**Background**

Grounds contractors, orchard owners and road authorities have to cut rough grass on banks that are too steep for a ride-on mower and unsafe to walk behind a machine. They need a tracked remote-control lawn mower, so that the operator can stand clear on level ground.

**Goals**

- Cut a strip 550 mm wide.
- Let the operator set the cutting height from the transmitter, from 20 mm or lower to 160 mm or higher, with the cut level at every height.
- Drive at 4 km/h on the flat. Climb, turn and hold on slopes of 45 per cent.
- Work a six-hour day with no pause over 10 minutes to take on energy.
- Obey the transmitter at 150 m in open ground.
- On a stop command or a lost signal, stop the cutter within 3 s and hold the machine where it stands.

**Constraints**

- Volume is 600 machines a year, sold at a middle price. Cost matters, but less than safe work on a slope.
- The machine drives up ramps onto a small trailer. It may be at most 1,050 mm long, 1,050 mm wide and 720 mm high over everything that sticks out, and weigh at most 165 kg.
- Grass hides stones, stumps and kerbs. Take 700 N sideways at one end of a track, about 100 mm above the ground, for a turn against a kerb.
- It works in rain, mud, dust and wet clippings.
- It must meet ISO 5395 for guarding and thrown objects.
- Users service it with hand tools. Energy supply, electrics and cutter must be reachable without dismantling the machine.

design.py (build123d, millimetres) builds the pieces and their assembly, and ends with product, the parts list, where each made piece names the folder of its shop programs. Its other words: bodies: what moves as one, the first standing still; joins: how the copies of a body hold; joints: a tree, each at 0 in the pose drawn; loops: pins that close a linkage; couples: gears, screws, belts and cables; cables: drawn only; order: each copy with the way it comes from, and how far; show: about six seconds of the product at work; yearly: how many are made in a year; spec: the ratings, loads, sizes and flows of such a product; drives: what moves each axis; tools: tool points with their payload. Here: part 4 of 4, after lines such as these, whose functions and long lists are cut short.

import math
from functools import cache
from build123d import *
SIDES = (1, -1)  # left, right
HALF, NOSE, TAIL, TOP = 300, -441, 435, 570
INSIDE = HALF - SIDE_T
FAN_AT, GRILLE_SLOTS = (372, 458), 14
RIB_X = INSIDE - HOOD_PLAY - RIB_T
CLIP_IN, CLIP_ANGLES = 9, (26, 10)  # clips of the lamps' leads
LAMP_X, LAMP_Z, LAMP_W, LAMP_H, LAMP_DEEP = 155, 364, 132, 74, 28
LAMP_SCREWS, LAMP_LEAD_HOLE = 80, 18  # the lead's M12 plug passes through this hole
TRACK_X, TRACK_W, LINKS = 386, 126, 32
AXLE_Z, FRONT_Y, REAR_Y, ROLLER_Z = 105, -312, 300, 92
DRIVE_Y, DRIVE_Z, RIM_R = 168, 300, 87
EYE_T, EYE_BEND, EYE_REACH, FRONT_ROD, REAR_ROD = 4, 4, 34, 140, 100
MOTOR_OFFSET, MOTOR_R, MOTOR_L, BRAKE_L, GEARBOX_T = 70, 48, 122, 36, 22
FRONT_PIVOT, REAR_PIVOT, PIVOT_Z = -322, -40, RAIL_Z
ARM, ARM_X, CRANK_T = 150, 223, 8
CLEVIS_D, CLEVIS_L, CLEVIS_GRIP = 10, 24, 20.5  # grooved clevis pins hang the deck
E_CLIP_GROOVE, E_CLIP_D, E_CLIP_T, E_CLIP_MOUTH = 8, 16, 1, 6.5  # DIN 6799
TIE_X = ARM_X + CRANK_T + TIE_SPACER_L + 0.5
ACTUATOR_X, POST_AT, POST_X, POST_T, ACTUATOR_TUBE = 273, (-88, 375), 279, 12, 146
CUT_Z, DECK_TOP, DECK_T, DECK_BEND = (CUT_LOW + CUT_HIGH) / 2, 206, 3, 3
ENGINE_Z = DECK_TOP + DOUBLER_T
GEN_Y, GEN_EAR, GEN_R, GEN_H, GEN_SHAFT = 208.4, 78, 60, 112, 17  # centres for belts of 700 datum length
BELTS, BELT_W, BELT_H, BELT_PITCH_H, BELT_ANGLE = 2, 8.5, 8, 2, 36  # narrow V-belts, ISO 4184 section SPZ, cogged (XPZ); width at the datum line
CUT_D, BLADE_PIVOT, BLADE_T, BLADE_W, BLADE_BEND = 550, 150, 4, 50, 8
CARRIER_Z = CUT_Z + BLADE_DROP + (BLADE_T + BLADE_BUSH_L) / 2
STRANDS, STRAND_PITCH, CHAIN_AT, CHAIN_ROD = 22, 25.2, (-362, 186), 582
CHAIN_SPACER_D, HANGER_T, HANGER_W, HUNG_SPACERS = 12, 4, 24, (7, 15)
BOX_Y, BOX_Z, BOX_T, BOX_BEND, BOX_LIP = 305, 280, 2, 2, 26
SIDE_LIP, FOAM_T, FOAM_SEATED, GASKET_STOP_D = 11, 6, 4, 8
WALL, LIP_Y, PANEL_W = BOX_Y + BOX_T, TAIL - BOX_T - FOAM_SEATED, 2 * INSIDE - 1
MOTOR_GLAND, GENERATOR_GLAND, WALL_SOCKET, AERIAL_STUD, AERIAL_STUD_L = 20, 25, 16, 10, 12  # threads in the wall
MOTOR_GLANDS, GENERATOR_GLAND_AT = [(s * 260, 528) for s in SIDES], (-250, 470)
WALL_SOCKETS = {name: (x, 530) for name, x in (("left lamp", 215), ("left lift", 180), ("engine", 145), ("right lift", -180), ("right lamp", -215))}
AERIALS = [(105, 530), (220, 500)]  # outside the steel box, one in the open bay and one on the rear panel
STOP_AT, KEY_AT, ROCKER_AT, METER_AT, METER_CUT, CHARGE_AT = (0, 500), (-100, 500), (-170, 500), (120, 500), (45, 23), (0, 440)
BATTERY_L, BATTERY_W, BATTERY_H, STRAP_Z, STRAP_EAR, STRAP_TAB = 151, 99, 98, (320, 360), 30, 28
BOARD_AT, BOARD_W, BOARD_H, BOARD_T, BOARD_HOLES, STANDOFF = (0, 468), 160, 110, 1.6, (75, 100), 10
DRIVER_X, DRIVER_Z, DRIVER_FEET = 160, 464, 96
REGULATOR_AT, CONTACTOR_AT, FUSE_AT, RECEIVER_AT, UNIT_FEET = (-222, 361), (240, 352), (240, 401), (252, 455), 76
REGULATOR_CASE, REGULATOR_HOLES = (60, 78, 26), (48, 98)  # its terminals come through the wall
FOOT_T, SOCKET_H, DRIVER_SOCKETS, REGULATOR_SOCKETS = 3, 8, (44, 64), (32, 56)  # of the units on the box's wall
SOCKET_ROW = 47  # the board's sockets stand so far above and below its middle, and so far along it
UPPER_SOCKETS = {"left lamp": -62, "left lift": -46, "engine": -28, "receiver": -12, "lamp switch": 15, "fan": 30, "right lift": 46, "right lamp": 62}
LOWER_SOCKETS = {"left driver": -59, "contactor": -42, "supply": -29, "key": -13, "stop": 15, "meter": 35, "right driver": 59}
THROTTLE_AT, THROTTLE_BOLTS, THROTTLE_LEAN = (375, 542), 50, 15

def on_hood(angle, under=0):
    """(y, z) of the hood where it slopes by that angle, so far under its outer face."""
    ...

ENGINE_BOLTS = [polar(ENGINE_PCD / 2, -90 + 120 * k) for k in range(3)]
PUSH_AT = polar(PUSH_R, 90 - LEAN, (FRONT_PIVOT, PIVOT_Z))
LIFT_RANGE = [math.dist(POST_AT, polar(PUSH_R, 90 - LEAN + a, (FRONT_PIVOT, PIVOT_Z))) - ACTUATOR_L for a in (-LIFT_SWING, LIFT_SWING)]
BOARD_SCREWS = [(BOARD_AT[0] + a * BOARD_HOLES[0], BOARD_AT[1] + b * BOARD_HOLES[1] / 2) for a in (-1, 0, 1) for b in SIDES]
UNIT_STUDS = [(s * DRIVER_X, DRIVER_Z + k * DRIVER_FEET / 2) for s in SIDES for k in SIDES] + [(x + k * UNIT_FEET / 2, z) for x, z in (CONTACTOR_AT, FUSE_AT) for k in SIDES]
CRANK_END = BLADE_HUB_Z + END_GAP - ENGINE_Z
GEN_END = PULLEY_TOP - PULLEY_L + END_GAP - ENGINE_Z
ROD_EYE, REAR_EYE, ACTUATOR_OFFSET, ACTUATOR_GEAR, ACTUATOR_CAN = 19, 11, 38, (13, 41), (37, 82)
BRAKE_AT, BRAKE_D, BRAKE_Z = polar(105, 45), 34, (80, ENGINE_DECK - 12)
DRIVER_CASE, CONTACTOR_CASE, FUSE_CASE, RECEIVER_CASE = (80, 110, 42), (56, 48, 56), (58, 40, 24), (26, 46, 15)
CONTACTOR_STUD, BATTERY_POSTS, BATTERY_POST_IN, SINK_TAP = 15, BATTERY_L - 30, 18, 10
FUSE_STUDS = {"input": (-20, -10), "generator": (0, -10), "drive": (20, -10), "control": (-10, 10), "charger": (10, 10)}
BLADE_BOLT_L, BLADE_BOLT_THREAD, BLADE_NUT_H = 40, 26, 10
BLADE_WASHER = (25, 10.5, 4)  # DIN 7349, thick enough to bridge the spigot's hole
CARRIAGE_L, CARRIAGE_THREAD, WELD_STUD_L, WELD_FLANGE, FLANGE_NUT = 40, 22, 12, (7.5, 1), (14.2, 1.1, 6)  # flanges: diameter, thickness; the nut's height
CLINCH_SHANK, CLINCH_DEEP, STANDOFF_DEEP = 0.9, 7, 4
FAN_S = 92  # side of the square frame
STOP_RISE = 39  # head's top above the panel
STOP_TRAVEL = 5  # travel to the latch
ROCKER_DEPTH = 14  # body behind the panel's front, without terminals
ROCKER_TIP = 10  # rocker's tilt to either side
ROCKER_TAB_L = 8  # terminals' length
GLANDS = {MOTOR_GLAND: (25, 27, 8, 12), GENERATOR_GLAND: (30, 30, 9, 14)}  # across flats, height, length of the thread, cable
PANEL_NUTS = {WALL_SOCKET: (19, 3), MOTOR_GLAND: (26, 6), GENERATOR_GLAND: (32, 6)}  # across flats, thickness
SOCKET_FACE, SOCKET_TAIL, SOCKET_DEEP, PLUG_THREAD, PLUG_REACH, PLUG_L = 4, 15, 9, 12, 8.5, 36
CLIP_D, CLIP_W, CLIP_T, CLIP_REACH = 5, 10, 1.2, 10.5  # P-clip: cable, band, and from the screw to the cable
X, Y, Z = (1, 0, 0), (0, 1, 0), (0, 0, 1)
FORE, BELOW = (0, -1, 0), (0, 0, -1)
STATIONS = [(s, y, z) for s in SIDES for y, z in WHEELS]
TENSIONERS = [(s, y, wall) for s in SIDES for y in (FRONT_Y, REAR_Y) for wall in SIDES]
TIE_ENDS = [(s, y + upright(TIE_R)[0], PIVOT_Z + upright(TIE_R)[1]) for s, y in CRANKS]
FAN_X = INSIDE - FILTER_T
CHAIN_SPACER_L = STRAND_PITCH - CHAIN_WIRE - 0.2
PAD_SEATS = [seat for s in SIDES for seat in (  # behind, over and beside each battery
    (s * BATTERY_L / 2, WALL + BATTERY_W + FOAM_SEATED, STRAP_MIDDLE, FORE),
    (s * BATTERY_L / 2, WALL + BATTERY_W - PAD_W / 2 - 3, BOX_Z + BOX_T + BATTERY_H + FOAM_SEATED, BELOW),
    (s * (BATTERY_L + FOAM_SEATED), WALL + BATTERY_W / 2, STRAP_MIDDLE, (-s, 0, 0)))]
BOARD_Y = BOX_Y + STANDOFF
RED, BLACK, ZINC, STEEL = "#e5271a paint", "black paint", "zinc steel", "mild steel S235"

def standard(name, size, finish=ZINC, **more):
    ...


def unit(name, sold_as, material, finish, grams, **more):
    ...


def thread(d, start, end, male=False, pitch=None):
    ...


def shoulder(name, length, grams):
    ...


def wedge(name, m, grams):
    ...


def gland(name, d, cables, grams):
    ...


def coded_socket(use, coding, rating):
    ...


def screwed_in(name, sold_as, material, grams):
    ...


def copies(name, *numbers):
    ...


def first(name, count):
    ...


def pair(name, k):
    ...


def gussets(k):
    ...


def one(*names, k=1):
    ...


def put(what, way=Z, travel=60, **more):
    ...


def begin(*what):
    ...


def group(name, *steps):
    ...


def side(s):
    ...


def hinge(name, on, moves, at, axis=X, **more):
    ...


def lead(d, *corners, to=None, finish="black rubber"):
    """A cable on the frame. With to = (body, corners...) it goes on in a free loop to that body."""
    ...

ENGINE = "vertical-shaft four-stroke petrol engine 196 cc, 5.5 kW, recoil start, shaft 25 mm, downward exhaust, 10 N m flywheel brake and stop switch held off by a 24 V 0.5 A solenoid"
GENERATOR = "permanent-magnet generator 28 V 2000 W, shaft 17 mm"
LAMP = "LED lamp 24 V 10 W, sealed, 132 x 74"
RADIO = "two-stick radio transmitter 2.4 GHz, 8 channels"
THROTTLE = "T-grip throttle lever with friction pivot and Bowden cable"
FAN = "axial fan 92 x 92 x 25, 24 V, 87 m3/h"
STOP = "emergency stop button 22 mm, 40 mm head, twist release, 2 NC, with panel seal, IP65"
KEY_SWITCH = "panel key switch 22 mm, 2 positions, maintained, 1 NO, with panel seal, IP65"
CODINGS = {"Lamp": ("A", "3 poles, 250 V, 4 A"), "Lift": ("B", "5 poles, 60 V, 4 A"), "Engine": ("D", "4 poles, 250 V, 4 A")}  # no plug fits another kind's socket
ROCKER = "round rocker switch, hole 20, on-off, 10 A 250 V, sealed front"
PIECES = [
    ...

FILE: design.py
    unit("Engine block", ENGINE, "cast aluminium", "aluminium", 9000, threads=[thread(8, (*at, 0), (*at, 20)) for at in ENGINE_BOLTS]),
    unit("Engine shroud", ENGINE, "pp", "#8e1420 plastic", 900),
    unit("Engine tank", ENGINE, "hdpe", "black plastic", 400),
    unit("Engine starter", ENGINE, "pa6", "black plastic", 300),
    unit("Engine air cleaner", ENGINE, "pp", "black plastic", 600),
    unit("Engine silencer", ENGINE, "steel", BLACK, 900),
    unit("Engine brake", ENGINE, "steel and copper", ZINC, 400),
    unit("Crankshaft", ENGINE, "forged steel", "steel", 900, threads=[thread(10, (0, 0, CRANK_END), (0, 0, CRANK_END + 30))]),
    unit("Generator", GENERATOR, "aluminium and copper", "aluminium", 4470),
    unit("Generator shaft", GENERATOR, "steel", "steel", 330, threads=[thread(8, (0, 0, GEN_END), (0, 0, GEN_END + 20))]),
    unit("V-belt", "narrow V-belt XPZ, 9.7 x 8, datum length 700, raw-edge cogged, matched in length", "rubber", "black rubber", 45, flexible=True),
    unit("Chain strand", "long-link chain 4 x 32, 18 wide, 3 links, zinc-plated", "mild steel", ZINC, 26),
    unit("Chain spacer", f"spacer sleeve M8, {CHAIN_SPACER_D} x {CHAIN_SPACER_L:g}", "pa6", "black plastic", 1.4),
    unit("Lamp base", LAMP, "pc", "white plastic", 110, threads=[thread(5, (k * LAMP_SCREWS / 2, 0, 0), (k * LAMP_SCREWS / 2, 0, 12)) for k in SIDES]),
    unit("Lamp bezel", LAMP, "pc", "#f0485c plastic", 25),
    unit("Lamp lens", LAMP, "pc", "clear", 35),
    unit("Transmitter case", RADIO, "abs", "white plastic", 480),
    unit("Transmitter fascia", RADIO, "abs", "black plastic", 50),
    unit("Transmitter stick", RADIO, "aluminium", "brass", 4),
    unit("Transmitter toggle", RADIO, "aluminium", "chrome", 4),
    unit("Transmitter handle", RADIO, "steel", "chrome", 15),
    unit("Throttle housing", THROTTLE, "pa6", "black plastic", 110, threads=[thread(5, (k * THROTTLE_BOLTS / 2, 0, 0), (k * THROTTLE_BOLTS / 2, 0, 11)) for k in SIDES]),
    unit("Throttle lever", THROTTLE, "steel and pp", "black plastic", 50),
    unit("Battery", "sealed lead-acid battery 12 V 12 Ah, traction type with M5 terminals", "abs and lead", "dark grey plastic", 3900),
    unit("Motor driver", "brushless motor driver 24 V, 30 A, 60 A peak, with brake output", "aluminium", "aluminium", 420),
    unit("Regulator", "three-phase MOSFET rectifier and charge regulator 27.4 V 70 A, with a battery shunt that limits charging to 3.6 A, through-panel heat sink, with panel seal", "aluminium", "aluminium", 1100,
         threads=[thread(5, (a * REGULATOR_HOLES[0] / 2, b * REGULATOR_HOLES[1] / 2, 0), (a * REGULATOR_HOLES[0] / 2, b * REGULATOR_HOLES[1] / 2, -SINK_TAP)) for a in SIDES for b in SIDES]),
    unit("Contactor", "DC contactor 100 A, coil 24 V 0.3 A", "pa6 and copper", "black plastic", 280),
    unit("Main fuse", "fuse box with a common input, two 80 A fuses, one 10 A and one 5 A", "pa6 and copper", "black plastic", 110),
    unit("Receiver", "radio receiver 2.4 GHz, 8 channels, 5 V, fail-safe, two aerial inputs", "abs", "black plastic", 15),
    unit("Aerial", "screw-mount puck aerial 2.4 GHz, 30 x 14, M10 stud, with panel seal, IP67", "abs and brass", "black plastic", 22, threads=[thread(AERIAL_STUD, (0, 0, 0), (0, 0, -AERIAL_STUD_L), True)]),
    unit("Hour meter", "snap-in hour and volt meter 24 V, sealed front", "abs", "black plastic", 35),
    unit("Fan frame", FAN, "pbt, glass-filled", "black plastic", 49.9),
    unit("Fan rotor", FAN, "pbt, glass-filled, on a steel ring magnet", "dark grey plastic", 34.4),
    unit("Fan filter", "air filter for a 92 mm fan, with foam mat", "pp and foam", "black plastic", 22),
    unit("Stop body", STOP, "pa6", "black plastic", 14, threads=[thread(22, (0, 0, -13), (0, 0, -0.5), True, 1.5)]),
    unit("Stop head", STOP, "pa6", "red plastic", 14),
    unit("Stop nut", STOP, "pa6", "grey plastic", 4, threads=[thread(22, (0, 0, -8), (0, 0, -2), False, 1.5)]),
    unit("Stop contacts", STOP, "pa6", "grey plastic", 28),
    unit("Key switch head", KEY_SWITCH, "pa6", "black plastic", 12, threads=[thread(22, (0, 0, -2), (0, 0, -16), True, 1.5)]),
    unit("Key switch lock", KEY_SWITCH, "zinc alloy", "chrome", 24),
    unit("Key switch nut", KEY_SWITCH, "pa6", "grey plastic", 2.5, threads=[thread(22, (0, 0, -2), (0, 0, -6.8), False, 1.5)]),
    unit("Key switch contacts", KEY_SWITCH, "pa6", "grey plastic", 20),
    unit("Lamp switch body", ROCKER, "pa6", "black plastic", 4.1),
    unit("Lamp switch rocker", ROCKER, "pc", "black plastic", 1.6),
    *gland("Motor gland", MOTOR_GLAND, "7 to 13", 13), *gland("Generator gland", GENERATOR_GLAND, "9 to 17", 20),
    *(coded_socket(use, *coding) for use, coding in CODINGS.items()), coded_socket("Charging", "T", "4 poles, 63 V, 12 A"),
    *(screwed_in(f"{use} plug", f"moulded cable plug M12 {coding}, {rating}, straight, IP67", "pur and brass", 12) for use, (coding, rating) in CODINGS.items()),
    screwed_in("Charging cap", "sealing cap for an M12 socket, IP67", "pa6", 2.5),
    *(unit(name, "locknut M16 x 1.5, brass", "brass, nickel plated", "nickel", 2.8, threads=[thread(WALL_SOCKET, (0, 0, 0), (0, 0, PANEL_NUTS[WALL_SOCKET][1]), False, 1.5)]) for name in ("Socket nut", "Charging socket nut")),
    unit("Panel clinch nut", "self-clinching nut M5, closed end, steel", "zinc steel", ZINC, 2.8, threads=[thread(5, (0, 0, -CLINCH_SHANK), (0, 0, CLINCH_DEEP))]),
    unit("Standoff", "blind press-in standoff M3, 10 long, steel", "zinc steel", ZINC, 0.94, threads=[thread(3, (0, 0, STANDOFF), (0, 0, STANDOFF - STANDOFF_DEEP))]),
    unit("Gasket stop", f"round spacer M5 x {FOAM_SEATED}, bore 5.3, outside {GASKET_STOP_D}, brass", "brass", "brass", 1),
    unit("Tube plug", "ribbed plug for round tube 20 x 2", "ldpe", "black plastic", 1.3, flexible=True),
    unit("Cable clip", "nylon P-clip 5 mm, 10 wide, M4, black", "pa6", "black plastic", 0.6, flexible=True),
    unit("Circlip", "bore circlip DIN 472 47 x 1.75, groove 49.5 x 1.85", "spring steel", "blackened spring steel", 6.5, flexible=True),
    unit("Pivot bush", "flanged sintered bush 14 x 20 x 14, flange 26 x 3", "sintered bronze SINT-A50, oil-soaked", "bronze", 19.1),
    unit("Tie bush", "wrapped bush 10 x 12 x 6", "bronze", "bronze", 1.7),
    unit("Lug bush", "wrapped bush 10 x 12 x 8", "bronze", "bronze", 2.2),
    unit("Sprocket key", "parallel key DIN6885 A 8 x 7 x 32, steel C45", "steel C45", "bright steel", 13.3),
    unit("Crank key", "parallel key DIN6885 A 8 x 7 x 50, steel C45", "steel C45", "bright steel", 21.2),
    unit("Generator key", "parallel key DIN6885 A 5 x 5 x 20, steel C45", "steel C45", "bright steel", 3.7),
    shoulder("Tie screw", 16, 24.1), shoulder("Post screw", 20, 26.6), shoulder("Lever screw", 30, 32.7),
    unit("Hanger pin", f"clevis pin {CLEVIS_D} x {CLEVIS_L}, head to ISO 2341, grooved for DIN 6799 {E_CLIP_GROOVE}, zinc-plated", "free-cutting steel", ZINC, 22),
    standard("Hanger clip", f"DIN6799 {E_CLIP_GROOVE}", "blackened spring steel", flexible=True),
    unit("Generator bolt", f"carriage bolt M8 x {CARRIAGE_L}, DIN 603, class 8.8, zinc plated", "zinc steel", ZINC, 20.5, threads=[thread(8, (0, 0, -CARRIAGE_L), (0, 0, CARRIAGE_THREAD - CARRIAGE_L), True)]),
    unit("Cover stud", f"weld stud M6 x {WELD_STUD_L}, ISO 13918 PT, steel 4.8", "mild steel", "steel", 2.5, threads=[thread(6, (0, 0, WELD_FLANGE[1]), (0, 0, WELD_STUD_L), True)]),
    unit("Cover nut", "serrated flange nut M6, class 8, zinc plated, DIN 6923", "zinc steel", ZINC, 3.4, threads=[thread(6, (0, 0, 0), (0, 0, FLANGE_NUT[2]))]),
    unit("Blade bolt", f"hexagon bolt with plain shank M10 x {BLADE_BOLT_L}, DIN 931, class 10.9, zinc flake", "alloy steel 10.9", ZINC, 35, threads=[thread(10, (0, 0, -BLADE_BOLT_L), (0, 0, BLADE_BOLT_THREAD - BLADE_BOLT_L), True)]),
    unit("Blade washer", f"heavy washer M10, DIN 7349, {BLADE_WASHER[0]} x {BLADE_WASHER[2]}, 300 HV, zinc flake", "hardened steel", ZINC, 12.7),
    unit("Blade nut", "all-metal lock nut M10, ISO 7042, class 10, zinc flake", "steel", ZINC, 11, threads=[thread(10, (0, 0, 0), (0, 0, BLADE_NUT_H))]),
    wedge("Carrier washer", 8, 2.9), wedge("Hood washer", 6, 2), wedge("Gearbox washer", 8, 2.9), wedge("Engine washer", 8, 2.9), wedge("Pulley washer", 8, 2.9),
    wedge("Sprocket washer", 10, 4.6), wedge("Centre washer", 10, 4.6), wedge("Axle washer", 12, 9.2),
    *(unit(name, "sealed ball bearing 6204-2RS, 20 x 47 x 14", "bearing steel", "steel", grams) for name, grams in (("Bearing outer ring", 76), ("Bearing inner ring", 30))),
    standard("Axle bolt", "ISO4017 M12x30", "black zinc"), standard("Front tension rod", f"ROD M10x{FRONT_ROD}", "black zinc"), standard("Rear tension rod", f"ROD M10x{REAR_ROD}", "black zinc"),
    standard("Jam nut", "ISO4032 M10", "black zinc"), standard("Throttle sealing washer", "NYLON M5", "white plastic"),
    *(standard(name, size) for name, size in {
        "Hood screw": "ISO4762 M6x12", "Lamp screw": "ISO4762 M5x12", "Clip screw": "ISO4762 M4x8", "Tension nut": "ISO4032 M10",
        "Gearbox bolt": "ISO4017 M8x25", "Sprocket bolt": "ISO4017 M10x25", "Pivot washer": "ISO7089 M10", "Pivot nut": "ISO7040 M10",
        "Tie nut": "ISO4035 M8", "Lever nut": "ISO4035 M8", "Hanger washer": "ISO7089 M10", "Chain rod": f"ROD M8x{CHAIN_ROD}", "Chain rod inner nut": "ISO4032 M8", "Chain rod washer": "ISO7089 M8", "Chain rod nut": "ISO7040 M8",
        "Engine bolt": "ISO4017 M8x25", "Generator washer": "ISO7089 M8", "Regulator screw": "ISO4762 M5x10",
        "Generator nut": "ISO7040 M8", "Pulley bolt": "ISO4017 M8x20", "Centre bolt": "ISO4017 M10x35", "Carrier bolt": "ISO4017 M8x20",
        "Strap stud": "STUD M5x12", "Strap nut": "ISO7040 M5", "Unit stud": "STUD M4x12", "Unit nut": "ISO10511 M4",
        "Board screw": "ISO4762 M3x5", "Aerial nut": "ISO4035 M10", "Fan screw": "ISO4762 M4x40", "Fan nut": "ISO10511 M4",
        "Filter screw": "ISO4762 M4x16", "Filter nut": "ISO10511 M4", "Throttle screw": "ISO4762 M5x12", "Panel screw": "ISO4762 M5x12"}.items()),
]

HANDS = [(1, 1, "left"), (2, -1, "right")]  # copy number, side, name
WHEEL_NAMES = [f"{hand} {wheel_name}" for _, _, hand in HANDS for wheel_name in ("front idler", "roller", "rear idler")]
WHEEL_COPIES = ["Idler-1", "Roller-1", "Idler-2", "Idler-3", "Roller-2", "Idler-4"]
SIDE_PLATES = {1: "Left side plate-1", 2: "Right side plate-1"}
ENGINE_PARTS = one("Engine block", "Engine shroud", "Engine tank", "Engine starter", "Engine air cleaner", "Engine silencer", "Engine brake")
DECK_LUGS = [*first("Deck lug", 2), *first("Slotted lug", 2)]
WALL_PLUGS, BOX_SOCKETS = ([*first(f"Lamp {part}", 2), *first(f"Lift {part}", 2), f"Engine {part}-1"] for part in ("plug", "socket"))
RADIO_PARTS = [*one("Transmitter case", "Transmitter fascia", "Transmitter handle"), *first("Transmitter stick", 4), *first("Transmitter toggle", 2)]

BODIES = {
    "frame": ["Left side plate-1"],
    "front crank": ["Cross tube-1", *(c for name in ("Crank boss", "Front crank", "Lift lever", "Fork plate", "Tube plug", "Tie spacer", "Tie screw", "Tie nut", "Lever screw", "Lever nut", "Hanger pin", "Hanger washer", "Hanger clip") for c in first(name, 2)), *first("Pivot bush", 4)],
    "deck": [*one("Deck top", "Deck skirt", "Engine doubler", "Generator plate", "Chain rod", "Chute", "Belt cover", "Generator"), *ENGINE_PARTS, *DECK_LUGS,
             *(c for name, count in (("Lug bush", 2), ("Chain hanger", 2), ("Chain strand", STRANDS), ("Chain spacer", STRANDS - 1), ("Chain rod inner nut", 2), ("Chain rod washer", 2), ("Chain rod nut", 2), ("Cover stud", 4), ("Cover nut", 4),
                                     ("Engine washer", 3), ("Engine bolt", 3), ("Generator washer", 2), ("Generator bolt", 2), ("Generator nut", 2), ("V-belt", BELTS)) for c in first(name, count))],
    "cutter": [*one("Crankshaft", "Crank key", "Engine pulley", "Blade hub", "Blade carrier", "Centre washer", "Centre bolt"), *(c for name in ("Carrier washer", "Carrier bolt", "Blade bush", "Blade bolt", "Blade washer", "Blade nut") for c in first(name, 2))],
    "generator rotor": one("Generator shaft", "Generator key", "Generator pulley", "Pulley end plate", "Pulley washer", "Pulley bolt"),
    "throttle lever": ["Throttle lever-1"],
    "fan rotor": ["Fan rotor-1"],
    "stop head": ["Stop head-1"],
    "key": ["Key switch lock-1"],
    "rocker": ["Lamp switch rocker-1"],
}
# Screws in tapped pieces that have neither a wedge washer nor a lock nut are bought with a locking patch, DIN 267-27.
JOINS = [  # MIG welds, but for the hood's backing, which is spot welded, and the belt cover's studs, which are stud welded
    *(["Deck top-1", c, "weld"] for c in (*one("Deck skirt", "Engine doubler", "Generator plate"), *DECK_LUGS, *first("Chain hanger", 2), *first("Cover stud", 4))),
    ["Chute-1", "Deck skirt-1", "weld"],
    ["Cross member-2", "Electric box-1", "weld"],
    *(["Hood-1", c, "weld"] for c in ("Hood backing-1", *first("Hood rib", 2))),
    *([c, "Electric box-1", "press"] for c in (*first("Panel clinch nut", 8), *first("Strap stud", 2), *first("Unit stud", len(UNIT_STUDS)), *first("Standoff", len(BOARD_SCREWS)))),  # clinched: the sheet flows into their undercuts
    *([c, "Cross tube-1", "press"] for c in first("Tube plug", 2)),
    *([c, "Rear panel-1", "snap"] for c in one("Hour meter", "Lamp switch body")),
    *([f"Lug bush-{k}", f"Deck lug-{k}", "press"] for k in (1, 2)),
    *([f"Hanger clip-{k}", f"Hanger pin-{k}", "snap"] for k in range(1, 5)),
    *([c, "Chain rod-1", "linked"] for c in first("Chain strand", STRANDS)[1:-1]),
    *([c, "Chain rod-1", "rests"] for c in copies("Chain strand", 1, STRANDS)),  # the outer two are threaded on like the rest, and kept there by the nuts
    *([c, f"Lamp base-{k}", "glue"] for k in (1, 2) for c in one("Lamp bezel", "Lamp lens", k=k)),  # sealed as sold
    ["Panel gasket-1", "Rear panel-1", "glue"], *([c, "Battery strap-1", "glue"] for c in first("Battery pad", len(PAD_SEATS))),  # self-adhesive
    ["Key switch contacts-1", "Key switch head-1", "press"],  # its carrier slips over the barrel and is locked there as sold
    ["Receiver-1", "Electric box-1", "glue"],  # on foam tape
    ["Transmitter case-1", "Hood-1", "rests"],
]
JOINTS = [
    hinge("front crank", "frame", "front crank", (0, FRONT_PIVOT, PIVOT_Z)),
    hinge("deck hanger", "left rear crank", "deck", (ARM_X, REAR_PIVOT + ARM, PIVOT_Z)),
    hinge("cutter", "deck", "cutter", (0, 0, ENGINE_Z), BELOW),
    hinge("generator", "deck", "generator rotor", (0, GEN_Y, ENGINE_Z), BELOW),
    hinge("throttle", "frame", "throttle lever", (HALF + 15, *THROTTLE_AT), range=[-30 - THROTTLE_LEAN, 30 - THROTTLE_LEAN], holds_by=["Throttle housing-1", "Throttle lever-1"]),
    hinge("fan", "frame", "fan rotor", (-INSIDE, *FAN_AT)),
    hinge("power key", "frame", "key", (KEY_AT[0], TAIL, KEY_AT[1]), Y, range=[-90, 0], holds_by=["Key switch head-1", "Key switch lock-1"]),
    hinge("lamp switch", "frame", "rocker", (ROCKER_AT[0], TAIL, ROCKER_AT[1]), range=[0, 2 * ROCKER_TIP], holds_by=["Lamp switch body-1", "Lamp switch rocker-1"]),
    {"name": "stop", "type": "slide", "on": "frame", "moves": "stop head", "at": (STOP_AT[0], TAIL + STOP_RISE, STOP_AT[1]), "axis": FORE, "range": [0, STOP_TRAVEL], "holds_by": ["Stop body-1", "Stop head-1"]},
]
# The engine's 5.5 kW are its seller's figure; 196 cc give 11 N m at 3200 rpm, and 12.4 at most.
DRIVES = [{"joint": "cutter", "by": ["Engine block-1", "Crankshaft-1"], "rated": 11, "peak": 12.4, "speed": 3200 * 6, "brake": True}]
LOOPS = [{"between": ["deck", "right rear crank"], "at": (-ARM_X, REAR_PIVOT + ARM, PIVOT_Z), "axis": X}]
COUPLES = [{"follows": "generator", "drive": "cutter", "between": ["Generator pulley-1", "Engine pulley-1"], "belt": "V-belt-1"}]  # the second belt runs beside it, on the same pulleys

for k, s, hand in HANDS:
    BODIES[f"{hand} sprocket"] = [*one("Drive shaft", "Sprocket key", "Sprocket hub", "Sprocket disc", "Sprocket end plate", "Sprocket washer", "Sprocket bolt", k=k), *pair("Sprocket rim", k)]
    BODIES[f"{hand} rear crank"] = [f"Rear crank-{k}", *one("Crank boss", "Tie spacer", "Tie screw", "Tie nut", "Hanger pin", "Hanger washer", "Hanger clip", k=k + 2), *pair("Pivot bush", k + 2)]
    BODIES[f"{hand} tie bar"] = [f"Tie bar-{k}", *copies("Tie bush", k, k + 2)]
    BODIES[f"{hand} actuator"] = one("Actuator housing", "Actuator cap", k=k)
    BODIES[f"{hand} actuator rod"] = [f"Actuator rod-{k}"]
    BODIES[f"blade {k}"] = [f"Blade-{k}"]
    JOINS += [
        *([SIDE_PLATES[k], c, "weld"] for c in (*one("Track beam", "Drive plate", "Rail", "Rail stub", "Box lip", k=k), *gussets(k), *pair("Frame leg", k), *pair("Hood rest", k), *first("Cross member", 2), "Electric box-1")),
        *([a, b, "weld"] for a, b in zip(one("Rail", "Rail stub", k=k), pair("Frame leg", k))),
        *([f"Drive plate-{k}", c, "weld"] for c in gussets(k)[1:]),
        *([a, b, "weld"] for a, b in zip(one("Rail", "Rail stub", k=k) * 2, (*pair("Rail cap", k), "Cross member-1", "Electric box-1"))),
        *([f"Track beam-{k}", c, "weld"] for c in (f"Beam cheek-{k}", *gussets(k), *copies("Tension lug", 4 * k - 3, 4 * k - 1))),
        *([f"Beam cheek-{k}", c, "weld"] for c in copies("Tension lug", 4 * k - 2, 4 * k)),
        [f"Box lip-{k}", "Electric box-1", "weld"], *([c, f"Rail-{k}", "weld"] for c in one("Actuator post", "Post cheek", k=k)),
        *([f"Sprocket disc-{k}", c, "weld"] for c in (f"Sprocket hub-{k}", *pair("Sprocket rim", k))),
        *([a, b, "weld"] for a in one("Front crank", "Lift lever", k=k) for b in (f"Crank boss-{k}", "Cross tube-1")),
        [f"Fork plate-{k}", "Cross tube-1", "weld"], [f"Rear crank-{k}", f"Crank boss-{k + 2}", "weld"],
        *([c, f"Crank boss-{n}", "press"] for n in (k, k + 2) for c in pair("Pivot bush", n)),
        *([c, f"Tie bar-{k}", "press"] for c in copies("Tie bush", k, k + 2)),
    ]
    JOINTS += [
        hinge(f"{hand} track", "frame", f"{hand} sprocket", (s * TRACK_X, DRIVE_Y, DRIVE_Z)),
        hinge(f"{hand} rear crank", "frame", f"{hand} rear crank", (s * ARM_X, REAR_PIVOT, PIVOT_Z)),
        hinge(f"{hand} tie bar", "front crank", f"{hand} tie bar", (s * TIE_X, *TIE_ENDS[0][1:])),
        hinge(f"{hand} actuator pin", "frame", f"{hand} actuator", (s * ACTUATOR_X, *POST_AT)),
        {"name": f"{hand} lift", "type": "slide", "on": f"{hand} actuator", "moves": f"{hand} actuator rod", "at": (s * ACTUATOR_X, *PUSH_AT), "axis": (0, PUSH_AT[0] - POST_AT[0], PUSH_AT[1] - POST_AT[1]), "range": LIFT_RANGE},
        hinge(f"blade {k} swing", "cutter", f"blade {k}", (0, s * BLADE_PIVOT, CARRIER_Z), Z, holds_by="load"),
    ]
    LOOPS += [
        {"between": [f"{hand} actuator rod", "front crank"], "at": (s * ACTUATOR_X, *PUSH_AT), "axis": X},
        {"between": [f"{hand} tie bar", f"{hand} rear crank"], "at": (s * TIE_X, *TIE_ENDS[2][1:]), "axis": X},
        {"between": ["deck", "front crank"], "at": (s * ARM_X, FRONT_PIVOT + ARM, PIVOT_Z), "axis": X, "type": "slot", "along": Y},
    ]
    DRIVES += [
        {"joint": f"{hand} track", "by": one("Gearbox", "Drive shaft", k=k), "rated": 37.4, "peak": 68, "speed": 667, "brake": True},
        {"joint": f"{hand} lift", "by": one("Actuator housing", "Actuator rod", k=k), "rated": 1500, "peak": 1500, "speed": 6, "brake": True},  # its screw locks itself
    ]
for k, (name, wheel_copy, (s, y, z)) in enumerate(zip(WHEEL_NAMES, WHEEL_COPIES, STATIONS), 1):
    BODIES[name] = [wheel_copy, f"Circlip-{k}", *pair("Bearing outer ring", k)]
    JOINS += [[f"Circlip-{k}", wheel_copy, "snap"], *([c, wheel_copy, "press"] for c in pair("Bearing outer ring", k))]
    JOINTS.append(hinge(name, "frame", name, (s * TRACK_X, y, z)))
    hand_k, _, hand = HANDS[s < 0]
    COUPLES.append({"follows": name, "drive": f"{hand} track", "between": [wheel_copy, f"Sprocket disc-{hand_k}"], "belt": f"Track-{hand_k}"})


def side_frame_steps(k, s):
    return [
        group(f"beam {k}", begin(f"Track beam-{k}"), put(f"Beam cheek-{k}", BELOW, 100), put(copies("Tension lug", 4 * k - 3, 4 * k - 1), side(s)), put(copies("Tension lug", 4 * k - 2, 4 * k), side(-s))),
        group(f"rail {k}", begin(f"Rail-{k}"), put(f"Actuator post-{k}"), put(f"Post cheek-{k}", side(-s)), put(f"Rail cap-{2 * k - 1}", Y)),
        group(f"stub {k}", begin(f"Rail stub-{k}"), put(f"Rail cap-{2 * k}", FORE)),
        group(f"side frame {k}", begin(SIDE_PLATES[k]), put([f"@beam {k}", f"Drive plate-{k}"], side(s)), put(gussets(k), side(s), 150),
              put([f"@rail {k}", f"@stub {k}", *pair("Hood rest", k)], side(-s)), put(pair("Frame leg", k), side(-s))),
    ]


def wheel_steps(k, s, y):
    ends = [2 * k - 1, 2 * k]
    steps = [
        group(f"wheel {k}", begin(WHEEL_COPIES[k - 1]), put(one("Bearing outer ring", "Bearing inner ring", k=ends[0]), side(s)), put(f"Bearing spacer-{k}", side(s)),
              put(one("Bearing outer ring", "Bearing inner ring", k=ends[1]), side(s)), put(f"Circlip-{k}", side(s)), put(f"Axle-{k}", side(s), 100),
              put(f"Axle spacer-{ends[0]}", side(s)), put(f"Axle spacer-{ends[1]}", side(-s))),
        put(f"@wheel {k}", BELOW, 150),
    ]
    for end, w in zip(ends, SIDES):
        if y:
            t, out = TENSIONERS.index((s, y, w)) + 1, (0, math.copysign(1, y), 0)
            rod = f"{'Front' if y < 0 else 'Rear'} tension rod-{(1 if s > 0 else 3) + (w < 0)}"
            middle = (0, -out[1], 0)
            steps += [group(f"tensioner {t}", begin(f"Tension eye-{t}"), put(rod, middle), put(f"Jam nut-{t}", middle, 150), put(f"Tension nut-{2 * t - 1}", middle, 150)),
                      put(f"@tensioner {t}", out, 200), put(f"Tension nut-{2 * t}", middle, 90)]
        steps += [put(f"Axle washer-{end}", side(s * w)), put(f"Axle bolt-{end}", side(s * w))]
    return steps


def crank_steps(k, s):
    return [
        group(f"front crank {k}", begin(f"Crank boss-{k}"), put(f"Front crank-{k}", side(-s)), put(f"Lift lever-{k}", side(s))),
        group(f"rear crank {k}", begin(f"Crank boss-{k + 2}"), put(f"Rear crank-{k}", side(-s)), put(f"Pivot bush-{2 * k + 3}", side(s)), put(f"Pivot bush-{2 * k + 4}", side(-s))),
        group(f"tie bar {k}", begin(f"Tie bar-{k}"), put(copies("Tie bush", k, k + 2), side(s))),
    ]


def linkage_steps(k, s):
    return [
        put(f"Fork plate-{k}", side(s)), put(f"Pivot bush-{2 * k - 1}", side(s)), put(f"Pivot bush-{2 * k}", side(-s)), put(f"Tube plug-{k}", side(s)),
        put(f"Tie spacer-{k}", Y, 50), put(f"@tie bar {k}", Y, 50), put(f"Tie screw-{k}", side(s), 90), put(f"Tie nut-{k}", side(-s)),
        put(f"Tie spacer-{k + 2}", side(-s)), put(f"@rear crank {k}", side(-s)), put(f"Tie screw-{k + 2}", side(s)), put(f"Tie nut-{k + 2}", side(-s)),
    ]


def lift_steps(k, s):
    return [
        put(copies("Pivot pin", k, k + 2), side(s), 120), put(copies("Pivot washer", k, k + 2), side(-s)), put(copies("Pivot nut", k, k + 2), side(-s)),
        {"put": one("Actuator housing", "Actuator cap", "Actuator rod", k=k), "path": [(0, 0, 31.5), (0, 34, 0), (0, 0, 58), (-s * 6, 0, 0), (0, 0, 200)]},
        put(f"Post screw-{k}", side(-s), 90), put(f"Lever screw-{k}", side(s)), {"put": [f"Lever nut-{k}"], "path": [(-s * 8, 0, 0), (0, -45, 0), (0, 0, 300)]},
    ]


def hanger_steps(k, s):
    """The deck stands on its skirt while the arms are brought to its lugs and pinned."""
    return [
        {"put": copies("Hanger pin", k, k + 2), "path": [(s * (CLEVIS_L + 1), 0, 0), (0, 0, 28), (-s * 62, 0, 0), (0, -30, 0), (0, 0, 300)]},
        put(copies("Hanger washer", k, k + 2), side(-s), 20), put(copies("Hanger clip", k, k + 2), Z, 40),
    ]


def drive_steps(k, s):
    return [
        put(one("Gearbox", "Drive motor", "Drive shaft", k=k), side(-s), 120), put(copies("Gearbox washer", *range(4 * k - 3, 4 * k + 1)), side(s)), put(copies("Gearbox bolt", *range(4 * k - 3, 4 * k + 1)), side(s)),
        put(f"Sprocket key-{k}", Z, 20),
        group(f"sprocket {k}", begin(f"Sprocket hub-{k}"), put(f"Sprocket disc-{k}", side(s)), put(f"Sprocket rim-{2 * k - 1}", side(s)), put(f"Sprocket rim-{2 * k}", side(-s))),
        put(f"@sprocket {k}", side(s), 100), *(put(f"{name}-{k}", side(s)) for name in ("Sprocket end plate", "Sprocket washer", "Sprocket bolt")),
    ]


def each_side(steps):
    return [step for k, s, _ in HANDS for step in steps(k, s)]


ORDER = [
    *each_side(side_frame_steps),
    group("box", begin("Electric box-1"), put(first("Panel clinch nut", 8), FORE, 20), put([*first("Strap stud", 2), *first("Unit stud", len(UNIT_STUDS)), *first("Standoff", len(BOARD_SCREWS))], FORE)),
    begin("@side frame 1"), put(["Cross member-1", "@box"], side(-1)), put("Cross member-2", BELOW), put("@side frame 2", side(-1)), put(first("Box lip", 2), Y),
    put("Regulator-1", FORE, 40), put(first("Regulator screw", 4), Y, 160),
    *(step for k, (s, y, _) in enumerate(STATIONS, 1) for step in wheel_steps(k, s, y)),
    *each_side(drive_steps),
    *each_side(crank_steps),
    group("linkage", begin("Cross tube-1"), *(put(f"@front crank {k}", side(s), 100) for k, s, _ in HANDS), *each_side(linkage_steps)),
    {"put": ["@linkage"], "path": [(0, -10, 0), (0, 0, 300)]},
    *each_side(lift_steps),
    *(group(f"hung blade {k}", begin(f"Blade bush-{k}"), put(f"Blade-{k}")) for k in (1, 2)),
    group("cutter bar", begin("Blade carrier-1"), put(["@hung blade 1", "@hung blade 2"], BELOW), put(first("Blade bolt", 2), BELOW), put(first("Blade washer", 2)), put(first("Blade nut", 2))),
    group("chain bar", begin("Chain rod-1"), put("Chain rod inner nut-2", side(-1), 30), put("Chain strand-1", X, CHAIN_ROD),
          *(put(c, X, CHAIN_ROD) for k in range(1, STRANDS) for c in (f"Chain spacer-{k}", f"Chain strand-{k + 1}")), put("Chain rod inner nut-1", X, 30)),

    group("deck", begin("Deck top-1"), put(first("Cover stud", 4), BELOW), put(["Deck skirt-1", *first("Chain hanger", 2)], BELOW), put([*one("Engine doubler", "Generator plate"), *DECK_LUGS]), put("Chute-1", Y),
          *(put(f"Lug bush-{k}", side(s)) for k, s, _ in HANDS),
          put([*ENGINE_PARTS, "Crankshaft-1"], Z, 120), put(first("Engine washer", 3), BELOW), put(first("Engine bolt", 3), BELOW),
          {"put": one("Generator", "Generator shaft"), "path": [(0, 10, 0), (0, 0, 150)]}, put(first("Generator bolt", 2), BELOW), put(first("Generator washer", 2)), put(first("Generator nut", 2)),
          put(one("Crank key", "Generator key"), X, 20), put(one("Engine pulley", "Generator pulley"), BELOW, 120), *(put(c, BELOW) for c in one("Pulley end plate", "Pulley washer", "Pulley bolt")),
          *({"put": [c], "in_place": "wound"} for c in first("V-belt", BELTS)),  # endless, slipped over the pulleys with the generator swung in, the upper one first
          put("Belt cover-1", BELOW, 120), put(first("Cover nut", 4), BELOW), put("Blade hub-1", BELOW, 100),
          put("@cutter bar", BELOW), put(["Centre washer-1", *first("Carrier washer", 2)], BELOW), put(["Centre bolt-1", *first("Carrier bolt", 2)], BELOW),
          {"put": ["@chain bar"], "path": [(0, -15, 0), (0, 0, -130)]},
          *(put(f"{name}-{k}", side(s)) for name in ("Chain rod washer", "Chain rod nut") for k, s, _ in HANDS)),
    put("@deck", BELOW, 450),
    *each_side(hanger_steps),
    {"put": first("Track", 2), "in_place": "wound"},  # endless, levered over the wheels with both idlers slackened
    put([*first("Motor gland", 2), "Generator gland-1", *BOX_SOCKETS, "Aerial-1"], FORE, 30),
    put([*first("Motor gland nut", 2), "Generator gland nut-1", *first("Socket nut", len(WALL_SOCKETS)), "Aerial nut-1"], Y, 160), put(WALL_PLUGS, FORE, 30),
    *({"put": what, "path": [(40, 0, 0), (0, 140, 0)]} for what in (["Fan filter-2"], one("Fan frame", "Fan rotor"))), put(first("Fan screw", 4), side(-1)),
    {"put": first("Fan nut", 4), "path": [(10, 0, 0), (0, 140, 0)]},
    put("Fan filter-1", X), put(first("Filter screw", 4), X), {"put": first("Filter nut", 4), "path": [(-30, 0, 0), (0, 140, 0)]},
    put(one("Throttle housing", "Throttle lever"), X), *({"put": first(name, 2), "path": [(-30, 0, 0), (0, 0, -20), (0, 120, 0)]} for name in ("Throttle sealing washer", "Throttle screw")),
    put([*one("Control board", "Contactor", "Main fuse", "Receiver"), *first("Motor driver", 2)], Y, 160), put([*first("Board screw", len(BOARD_SCREWS)), *first("Unit nut", len(UNIT_STUDS))], Y, 160),
    *({"put": [c], "path": [(0, 0, 26), (0, 150, 0)]} for c in first("Battery", 2)),
    group("strap", begin("Battery strap-1"), put(first("Battery pad", len(PAD_SEATS)), FORE, 120)),
    put("@strap", Y, 150), put(first("Strap nut", 2), Y, 150),
    group("rear panel", begin("Rear panel-1"), put("Panel gasket-1", FORE), put(first("Gasket stop", 8), FORE), put(["Aerial-2", "Charging socket-1"], Y), put(["Aerial nut-2", "Charging socket nut-1"], FORE), put("Charging cap-1", Y),
          put(one("Stop body", "Stop head"), Y), put("Stop nut-1", FORE), put("Stop contacts-1", FORE),
          put(one("Key switch head", "Key switch lock"), Y), put("Key switch nut-1", FORE), put("Key switch contacts-1", FORE), put(one("Lamp switch body", "Lamp switch rocker"), Y), put("Hour meter-1", Y)),
    put("@rear panel", Y, 80), put(first("Panel screw", 8), Y),
    group("hood", begin("Hood-1"), put("Hood backing-1", BELOW), put(first("Hood rib", 2), (0, 1, -1)), *(put(one("Lamp base", "Lamp bezel", "Lamp lens", k=k), FORE) for k in (1, 2)), put(first("Lamp screw", 4), Y),
          *(put(pair(name, k), side(-s)) for name in ("Cable clip", "Clip screw") for k, s, _ in HANDS)),
    put("@hood", (0, -1, 1), 300),
    *(put(copies(name, *range(5 * k - 4, 5 * k + 1)), side(s)) for name in ("Hood washer", "Hood screw") for k, s, _ in HANDS),
    put(RADIO_PARTS),
]


def board_socket(name):
    along, row = (UPPER_SOCKETS[name], SOCKET_ROW) if name in UPPER_SOCKETS else (LOWER_SOCKETS[name], -SOCKET_ROW)
    return BOARD_AT[0] - along, BOARD_Y + BOARD_T, BOARD_AT[1] + row


def driver_socket(s, out, up):
    return s * (DRIVER_X + out * DRIVER_SOCKETS[1] / 2), WALL + DRIVER_CASE[2] + SOCKET_H, DRIVER_Z + up * DRIVER_SOCKETS[0] / 2


def regulator_socket(a, up):
    return REGULATOR_AT[0] + a * REGULATOR_SOCKETS[0] / 2, WALL + REGULATOR_CASE[2] + SOCKET_H, REGULATOR_AT[1] + up * REGULATOR_SOCKETS[1] / 2


def fuse_stud(name):
    return FUSE_AT[0] + FUSE_STUDS[name][0], WALL + FUSE_CASE[2] + SOCKET_H, FUSE_AT[1] + FUSE_STUDS[name][1]


def contactor_stud(a):
    return CONTACTOR_AT[0] + a * CONTACTOR_STUD, WALL + CONTACTOR_CASE[2] + SOCKET_H, CONTACTOR_AT[1]


def battery_post(s, out, dx=0, dy=0):
    return s * (BATTERY_L / 2 + out * BATTERY_POSTS / 2) + dx, WALL + BATTERY_POST_IN + dy, BOX_Z + BOX_T + BATTERY_H + 4


def aft(point, y):
    """Straight out of a terminal on the box's wall, as far as y."""
    return point, (point[0], y, point[2])


def into(point, y):
    return aft(point, y)[::-1]


def through_gland(d, at, behind, before):
    _, height, reach, _ = GLANDS[d]
    return [(at[0], y, at[1]) for y in (behind, BOX_Y + reach, BOX_Y - height, before)]


def to_wall(name, y):
    """From the board to the back of its socket in the wall."""
    x, z = WALL_SOCKETS[name]
    return lead(3, *aft(board_socket(name), y), *into((x, BOX_Y + SOCKET_TAIL, z), y))


def from_plug(name, y):
    x, z = WALL_SOCKETS[name]
    return aft((x, BOX_Y - SOCKET_FACE - PLUG_L, z), y)


def side_cables(k, s):
    hand, entry = HANDS[k - 1][2], (s * (INSIDE - GEARBOX_T - MOTOR_L + 16), DRIVE_Y)
    motor_top, actuator_end = DRIVE_Z + MOTOR_OFFSET + MOTOR_R, POST_AT[0] - ACTUATOR_GEAR[0]
    clips = s * (RIB_X - CLIP_T - CLIP_D / 2)
    return [
        lead(GLANDS[MOTOR_GLAND][3], *aft(driver_socket(s, 1, 1), 398), *through_gland(MOTOR_GLAND, MOTOR_GLANDS[k - 1], 398, 232), (*entry, 480), (*entry, motor_top + 8)),
        lead(4, *aft(board_socket(f"{hand} driver"), 380), *into(driver_socket(s, -1, 1), 380), finish="grey rubber"),
        to_wall(f"{hand} lift", 346), to_wall(f"{hand} lamp", 340),
        lead(5, *from_plug(f"{hand} lift", 235), (s * 148, 175, 490), (s * 190, 90, 432), (s * 235, 35, 430),
             to=(f"{hand} actuator", *into((s * ACTUATOR_X, actuator_end, POST_AT[1] + ACTUATOR_OFFSET), actuator_end + 15))),
        lead(5, *from_plug(f"{hand} lamp", 238), (clips, 185, 556), *((clips, *on_hood(a, CLIP_IN + CLIP_REACH - 0.5)) for a in (4, 8, 12, 16, 20, 24, 28)),
             (clips, -405, 435), (clips, -405, LAMP_Z), *into((s * LAMP_X, NOSE + 8, LAMP_Z), -405)),
    ]


# Rails
#   24 V battery: two 12 V 12 Ah blocks in series, 16 mm2, to the fuse box's input. Their minus goes only to the regulator's shunt; every load returns to the shunt's other side.
#   Generator: 3 x 10 mm2 to the regulator, 27.4 V 70 A, which feeds the battery rail through an 80 A fuse of its own. It lowers its voltage to keep the battery's share under 3.6 A.
#     It loses 45 W at full load, through 0.11 m2 of fins outside the box.
#   Charging socket: on the rear panel, for a 24 V 2 A charger, through the 5 A fuse to the battery rail.
#   24 V drive: the battery rail through the 80 A drive fuse and the 100 A contactor to both motor drivers, 27.5 A each, 50 A peak.
#   24 V control: the battery rail through the 10 A fuse, the board's 7.5 A fuse and the key switch, 5 A.
#   24 V lift: the control rail through the board's 4 A fuse, 3 A.
#   24 V safe: the control rail through the stop button's first contact, 0.9 A; it feeds the engine's solenoid and the coils of the contactor and of the lift and engine relays.
#   5 V logic: the board's converter, 0.5 A, for the controller and the receiver.
# Loads and inputs
#   Track motors: each on its own driver by one 12 mm cable, plugged at the motor, with 3 x 4 mm2 for the phases, five Hall wires and a pair for the 0.7 A brake coil.
#   Drivers: 10 mm2 for each pole; speed, direction, enable and fault by a 4 mm cable from J9 and J15.
#   Lift actuators, 1.5 A each, with their own end switches: reversing relays K1 and K2, from J2 and J7 through B-coded M12 plugs.
#   Lamps, 0.4 A each: relay K3, from J1 and J8 through A-coded M12 plugs, so that the hood comes off with its leads. Their switch is on J5.
#   Engine: relay K4 feeds its 0.5 A solenoid from the safe rail, by two cores from J3 and a D-coded M12 plug. Key off, stop button, lost radio, a pulled plug or a broken core
#     each let the solenoid drop: the engine earths its own magneto and brakes its flywheel. The throttle is worked by hand, through a Bowden cable.
#   Stop button on J13: the first contact drops the contactor, so that the track brakes close, and the lift and the engine; the second tells the controller.
#   Contactor coil on J10, supply on J11, key switch on J12, hour meter on J14, fan on J6, receiver on J4 with a coaxial lead to each aerial.
#   Sockets share a housing only where their pins are alike: the lamp switch has a JST PH and the contactor a two-row Micro-Fit, so that neither plug fits the 24 V of fan or meter.
#   The leads to the deck hang in loops for its whole lift; those to the rear panel lie in loops, so that it comes away far enough to unplug them.
RED_LEAD, GEN_TERMINAL, LOOP_Z = "red rubber", ENGINE_Z + GEN_H + 8, 552
RECEIVER_TOP, RECEIVER_Y = RECEIVER_AT[1] + RECEIVER_CASE[1] / 2, WALL + RECEIVER_CASE[2] / 2
COMMON_MINUS, CHARGE_TAIL = regulator_socket(1, 1), TAIL - SOCKET_TAIL
CABLES = [
    lead(7, battery_post(1, -1, -6), battery_post(-1, -1, 6)),
    lead(7, *aft(battery_post(1, 1, dy=6), 368), *into(fuse_stud("input"), 368), finish=RED_LEAD),
    lead(7, *aft(fuse_stud("drive"), 400), *into(contactor_stud(1), 400), finish=RED_LEAD),
    lead(6, *aft(contactor_stud(-1), 396), *into(driver_socket(1, 1, -1), 396), finish=RED_LEAD),
    lead(6, *aft(contactor_stud(-1), 412), (170, 412, 402), (-80, 385, 402), *into(driver_socket(-1, -1, -1), 385), finish=RED_LEAD),
    lead(6, *aft(COMMON_MINUS, 382), *into(driver_socket(-1, 1, -1), 382)),
    lead(6, *aft(COMMON_MINUS, 374), (-150, 374, 398), (60, 370, 392), *into(driver_socket(1, -1, -1), 385)),
    lead(7, *aft(regulator_socket(-1, -1), 420), (-170, 420, 414), (170, 420, 414), *into(fuse_stud("generator"), 420), finish=RED_LEAD),
    lead(7, *aft(regulator_socket(1, -1), 392), (-176, 392, 388), *into(battery_post(-1, 1, dy=6), 360)),
    lead(3, *aft(fuse_stud("control"), 352), (100, 356, 405), *into(board_socket("supply"), 356), finish=RED_LEAD),
    lead(3, *aft(COMMON_MINUS, 352), (-160, 348, 398), *into(board_socket("supply"), 346)),
    lead(3, *aft(fuse_stud("charger"), 378), (150, 378, 414), (100, 400, 430), *into((CHARGE_AT[0] + 2, CHARGE_TAIL, CHARGE_AT[1]), 400), finish=RED_LEAD),
    lead(3, *aft(COMMON_MINUS, 402), (-150, 406, 424), (-60, 406, 424), *into((CHARGE_AT[0] - 2, CHARGE_TAIL, CHARGE_AT[1]), 402)),
    lead(3, *aft(board_socket("contactor"), 340), (185, 340, 400), (185, 340, CONTACTOR_AT[1]), (CONTACTOR_AT[0] - CONTACTOR_CASE[0] / 2, 340, CONTACTOR_AT[1])),
    lead(5, *aft(board_socket("stop"), 360), (STOP_AT[0] - 5, 360, LOOP_Z), (STOP_AT[0] - 5, 396, LOOP_Z), (STOP_AT[0] - 5, 396, STOP_AT[1] + 13)),
    lead(4, *aft(board_socket("key"), 370), (KEY_AT[0], 370, LOOP_Z), (KEY_AT[0], 398, LOOP_Z), (KEY_AT[0], 398, KEY_AT[1] + 16)),
    lead(3, *aft(board_socket("meter"), 380), (70, 380, LOOP_Z), (METER_AT[0], 390, LOOP_Z), *into((METER_AT[0], TAIL - 32, METER_AT[1]), 390)),
    lead(3, *aft(board_socket("lamp switch"), 380), (-60, 392, 440), (-130, 398, 440), *into((ROCKER_AT[0], TAIL - ROCKER_DEPTH - ROCKER_TAB_L, ROCKER_AT[1] + 3.5), 398)),
    lead(3, *aft(board_socket("receiver"), 328), (25, 330, 542), (RECEIVER_AT[0] - 22, 334, 542), (RECEIVER_AT[0] - 22, 340, RECEIVER_AT[1]), *into((RECEIVER_AT[0], WALL + RECEIVER_CASE[2], RECEIVER_AT[1]), 340)),
    lead(2, *aft((AERIALS[0][0], BOX_Y + AERIAL_STUD_L, AERIALS[0][1]), 325), (120, 325, LOOP_Z), (236, 325, LOOP_Z), (RECEIVER_AT[0] - 6, RECEIVER_Y + 8, 500), (RECEIVER_AT[0] - 6, RECEIVER_Y, RECEIVER_TOP)),
    lead(2, *aft((AERIALS[1][0], TAIL - AERIAL_STUD_L, AERIALS[1][1]), 412), (240, 405, 430), (275, 380, 430), (275, 345, 500), (RECEIVER_AT[0] + 6, RECEIVER_Y, 500), (RECEIVER_AT[0] + 6, RECEIVER_Y, RECEIVER_TOP)),
    lead(2.4, *aft(board_socket("fan"), 328), (-40, 330, 542), (-232, 334, 542), (-232, 336, 505), (-228, 340, 420), (-268, FAN_AT[0] - 20, 398), (1.5 - FAN_X, FAN_AT[0], 392), (1.5 - FAN_X, FAN_AT[0], FAN_AT[1] - FAN_S / 2)),
    to_wall("engine", 352),
    *each_side(side_cables),
    lead(GLANDS[GENERATOR_GLAND][3], *aft(regulator_socket(-1, 1), 398), *through_gland(GENERATOR_GLAND, GENERATOR_GLAND_AT, 398, 222), (-254, 246, 340),
         to=("deck", (-116, 246, 268), (-92, GEN_Y, GEN_TERMINAL), *((x, GEN_Y, GEN_TERMINAL) for x in (-48, -22)))),
    lead(4, *from_plug("engine", 245), (235, 275, 440), (245, 275, 350), to=("deck", (112, 268, 278), (112, 268, 300), *into((BRAKE_AT[0], BRAKE_AT[1] + BRAKE_D / 2, 300), 225))),
    lead(5, (HALF + 15, THROTTLE_AT[0] - 36, 535), (HALF + 15, 285, 535), (280, 245, 505), (262, 240, 420), (256, 252, 335), to=("deck", (130, 248, 265), (122, 248, 288), (98, 205, 288), (100, 0, 300), (116, -40, 310), (116, -92, 310))),
]

product = {
    "name": "Tracked radio-controlled slope mower, 550 mm cut",
    "yearly": 600,
    "pieces": {name: entry for piece in PIECES for name, entry in piece.items()},
    "bodies": BODIES,
    "joins": JOINS,
    "joints": JOINTS,
    "loops": LOOPS,
    "couples": COUPLES,
    "drives": DRIVES,
    "tools": [{"on": "Blade carrier-1", "at": (0, 0, CUT_Z), "payload_kg": 0}],
    "cables": CABLES,
    "order": ORDER,
    "show": [
        {"move": {"power key": -90, "lamp switch": 2 * ROCKER_TIP, "throttle": -30}, "light": True, "seconds": 0.5},
        {"move": {"left lift": LIFT_RANGE[1], "cutter": 720, "fan": 720}, "seconds": 1.5},
        {"move": {"left lift": LIFT_RANGE[0], "cutter": 2160, "fan": 2160, "left track": 360, "right track": 360}, "seconds": 2.5},
        {"move": {"left lift": 0, "cutter": 3600, "fan": 3600, "left track": 720, "right track": 0}, "seconds": 2},
    ],
    "spec": {
        "size": [900, 930, None],
        "grams": 151000,
        "volts": 24,
        "loads": [
            {"joint": "left track", "newton_metres": 68}, {"joint": "right track", "newton_metres": 68}, {"joint": "cutter", "newton_metres": 15},
            {"on": "Sprocket hub-1", "newtons": 1200, "way": (0, -0.3, -1), "at": (TRACK_X, DRIVE_Y, DRIVE_Z)},  # the track's pull at peak torque
            {"on": "Blade-1", "newtons": 5450, "way": Y, "at": (0, BLADE_PIVOT + 57, CUT_Z + 10)},  # its own pull at 3200 rpm
            {"on": "Axle-1", "newtons": 700, "way": X, "at": (TRACK_X, FRONT_Y, AXLE_Z)},  # a skid turn against a kerb
        ],
    },
}
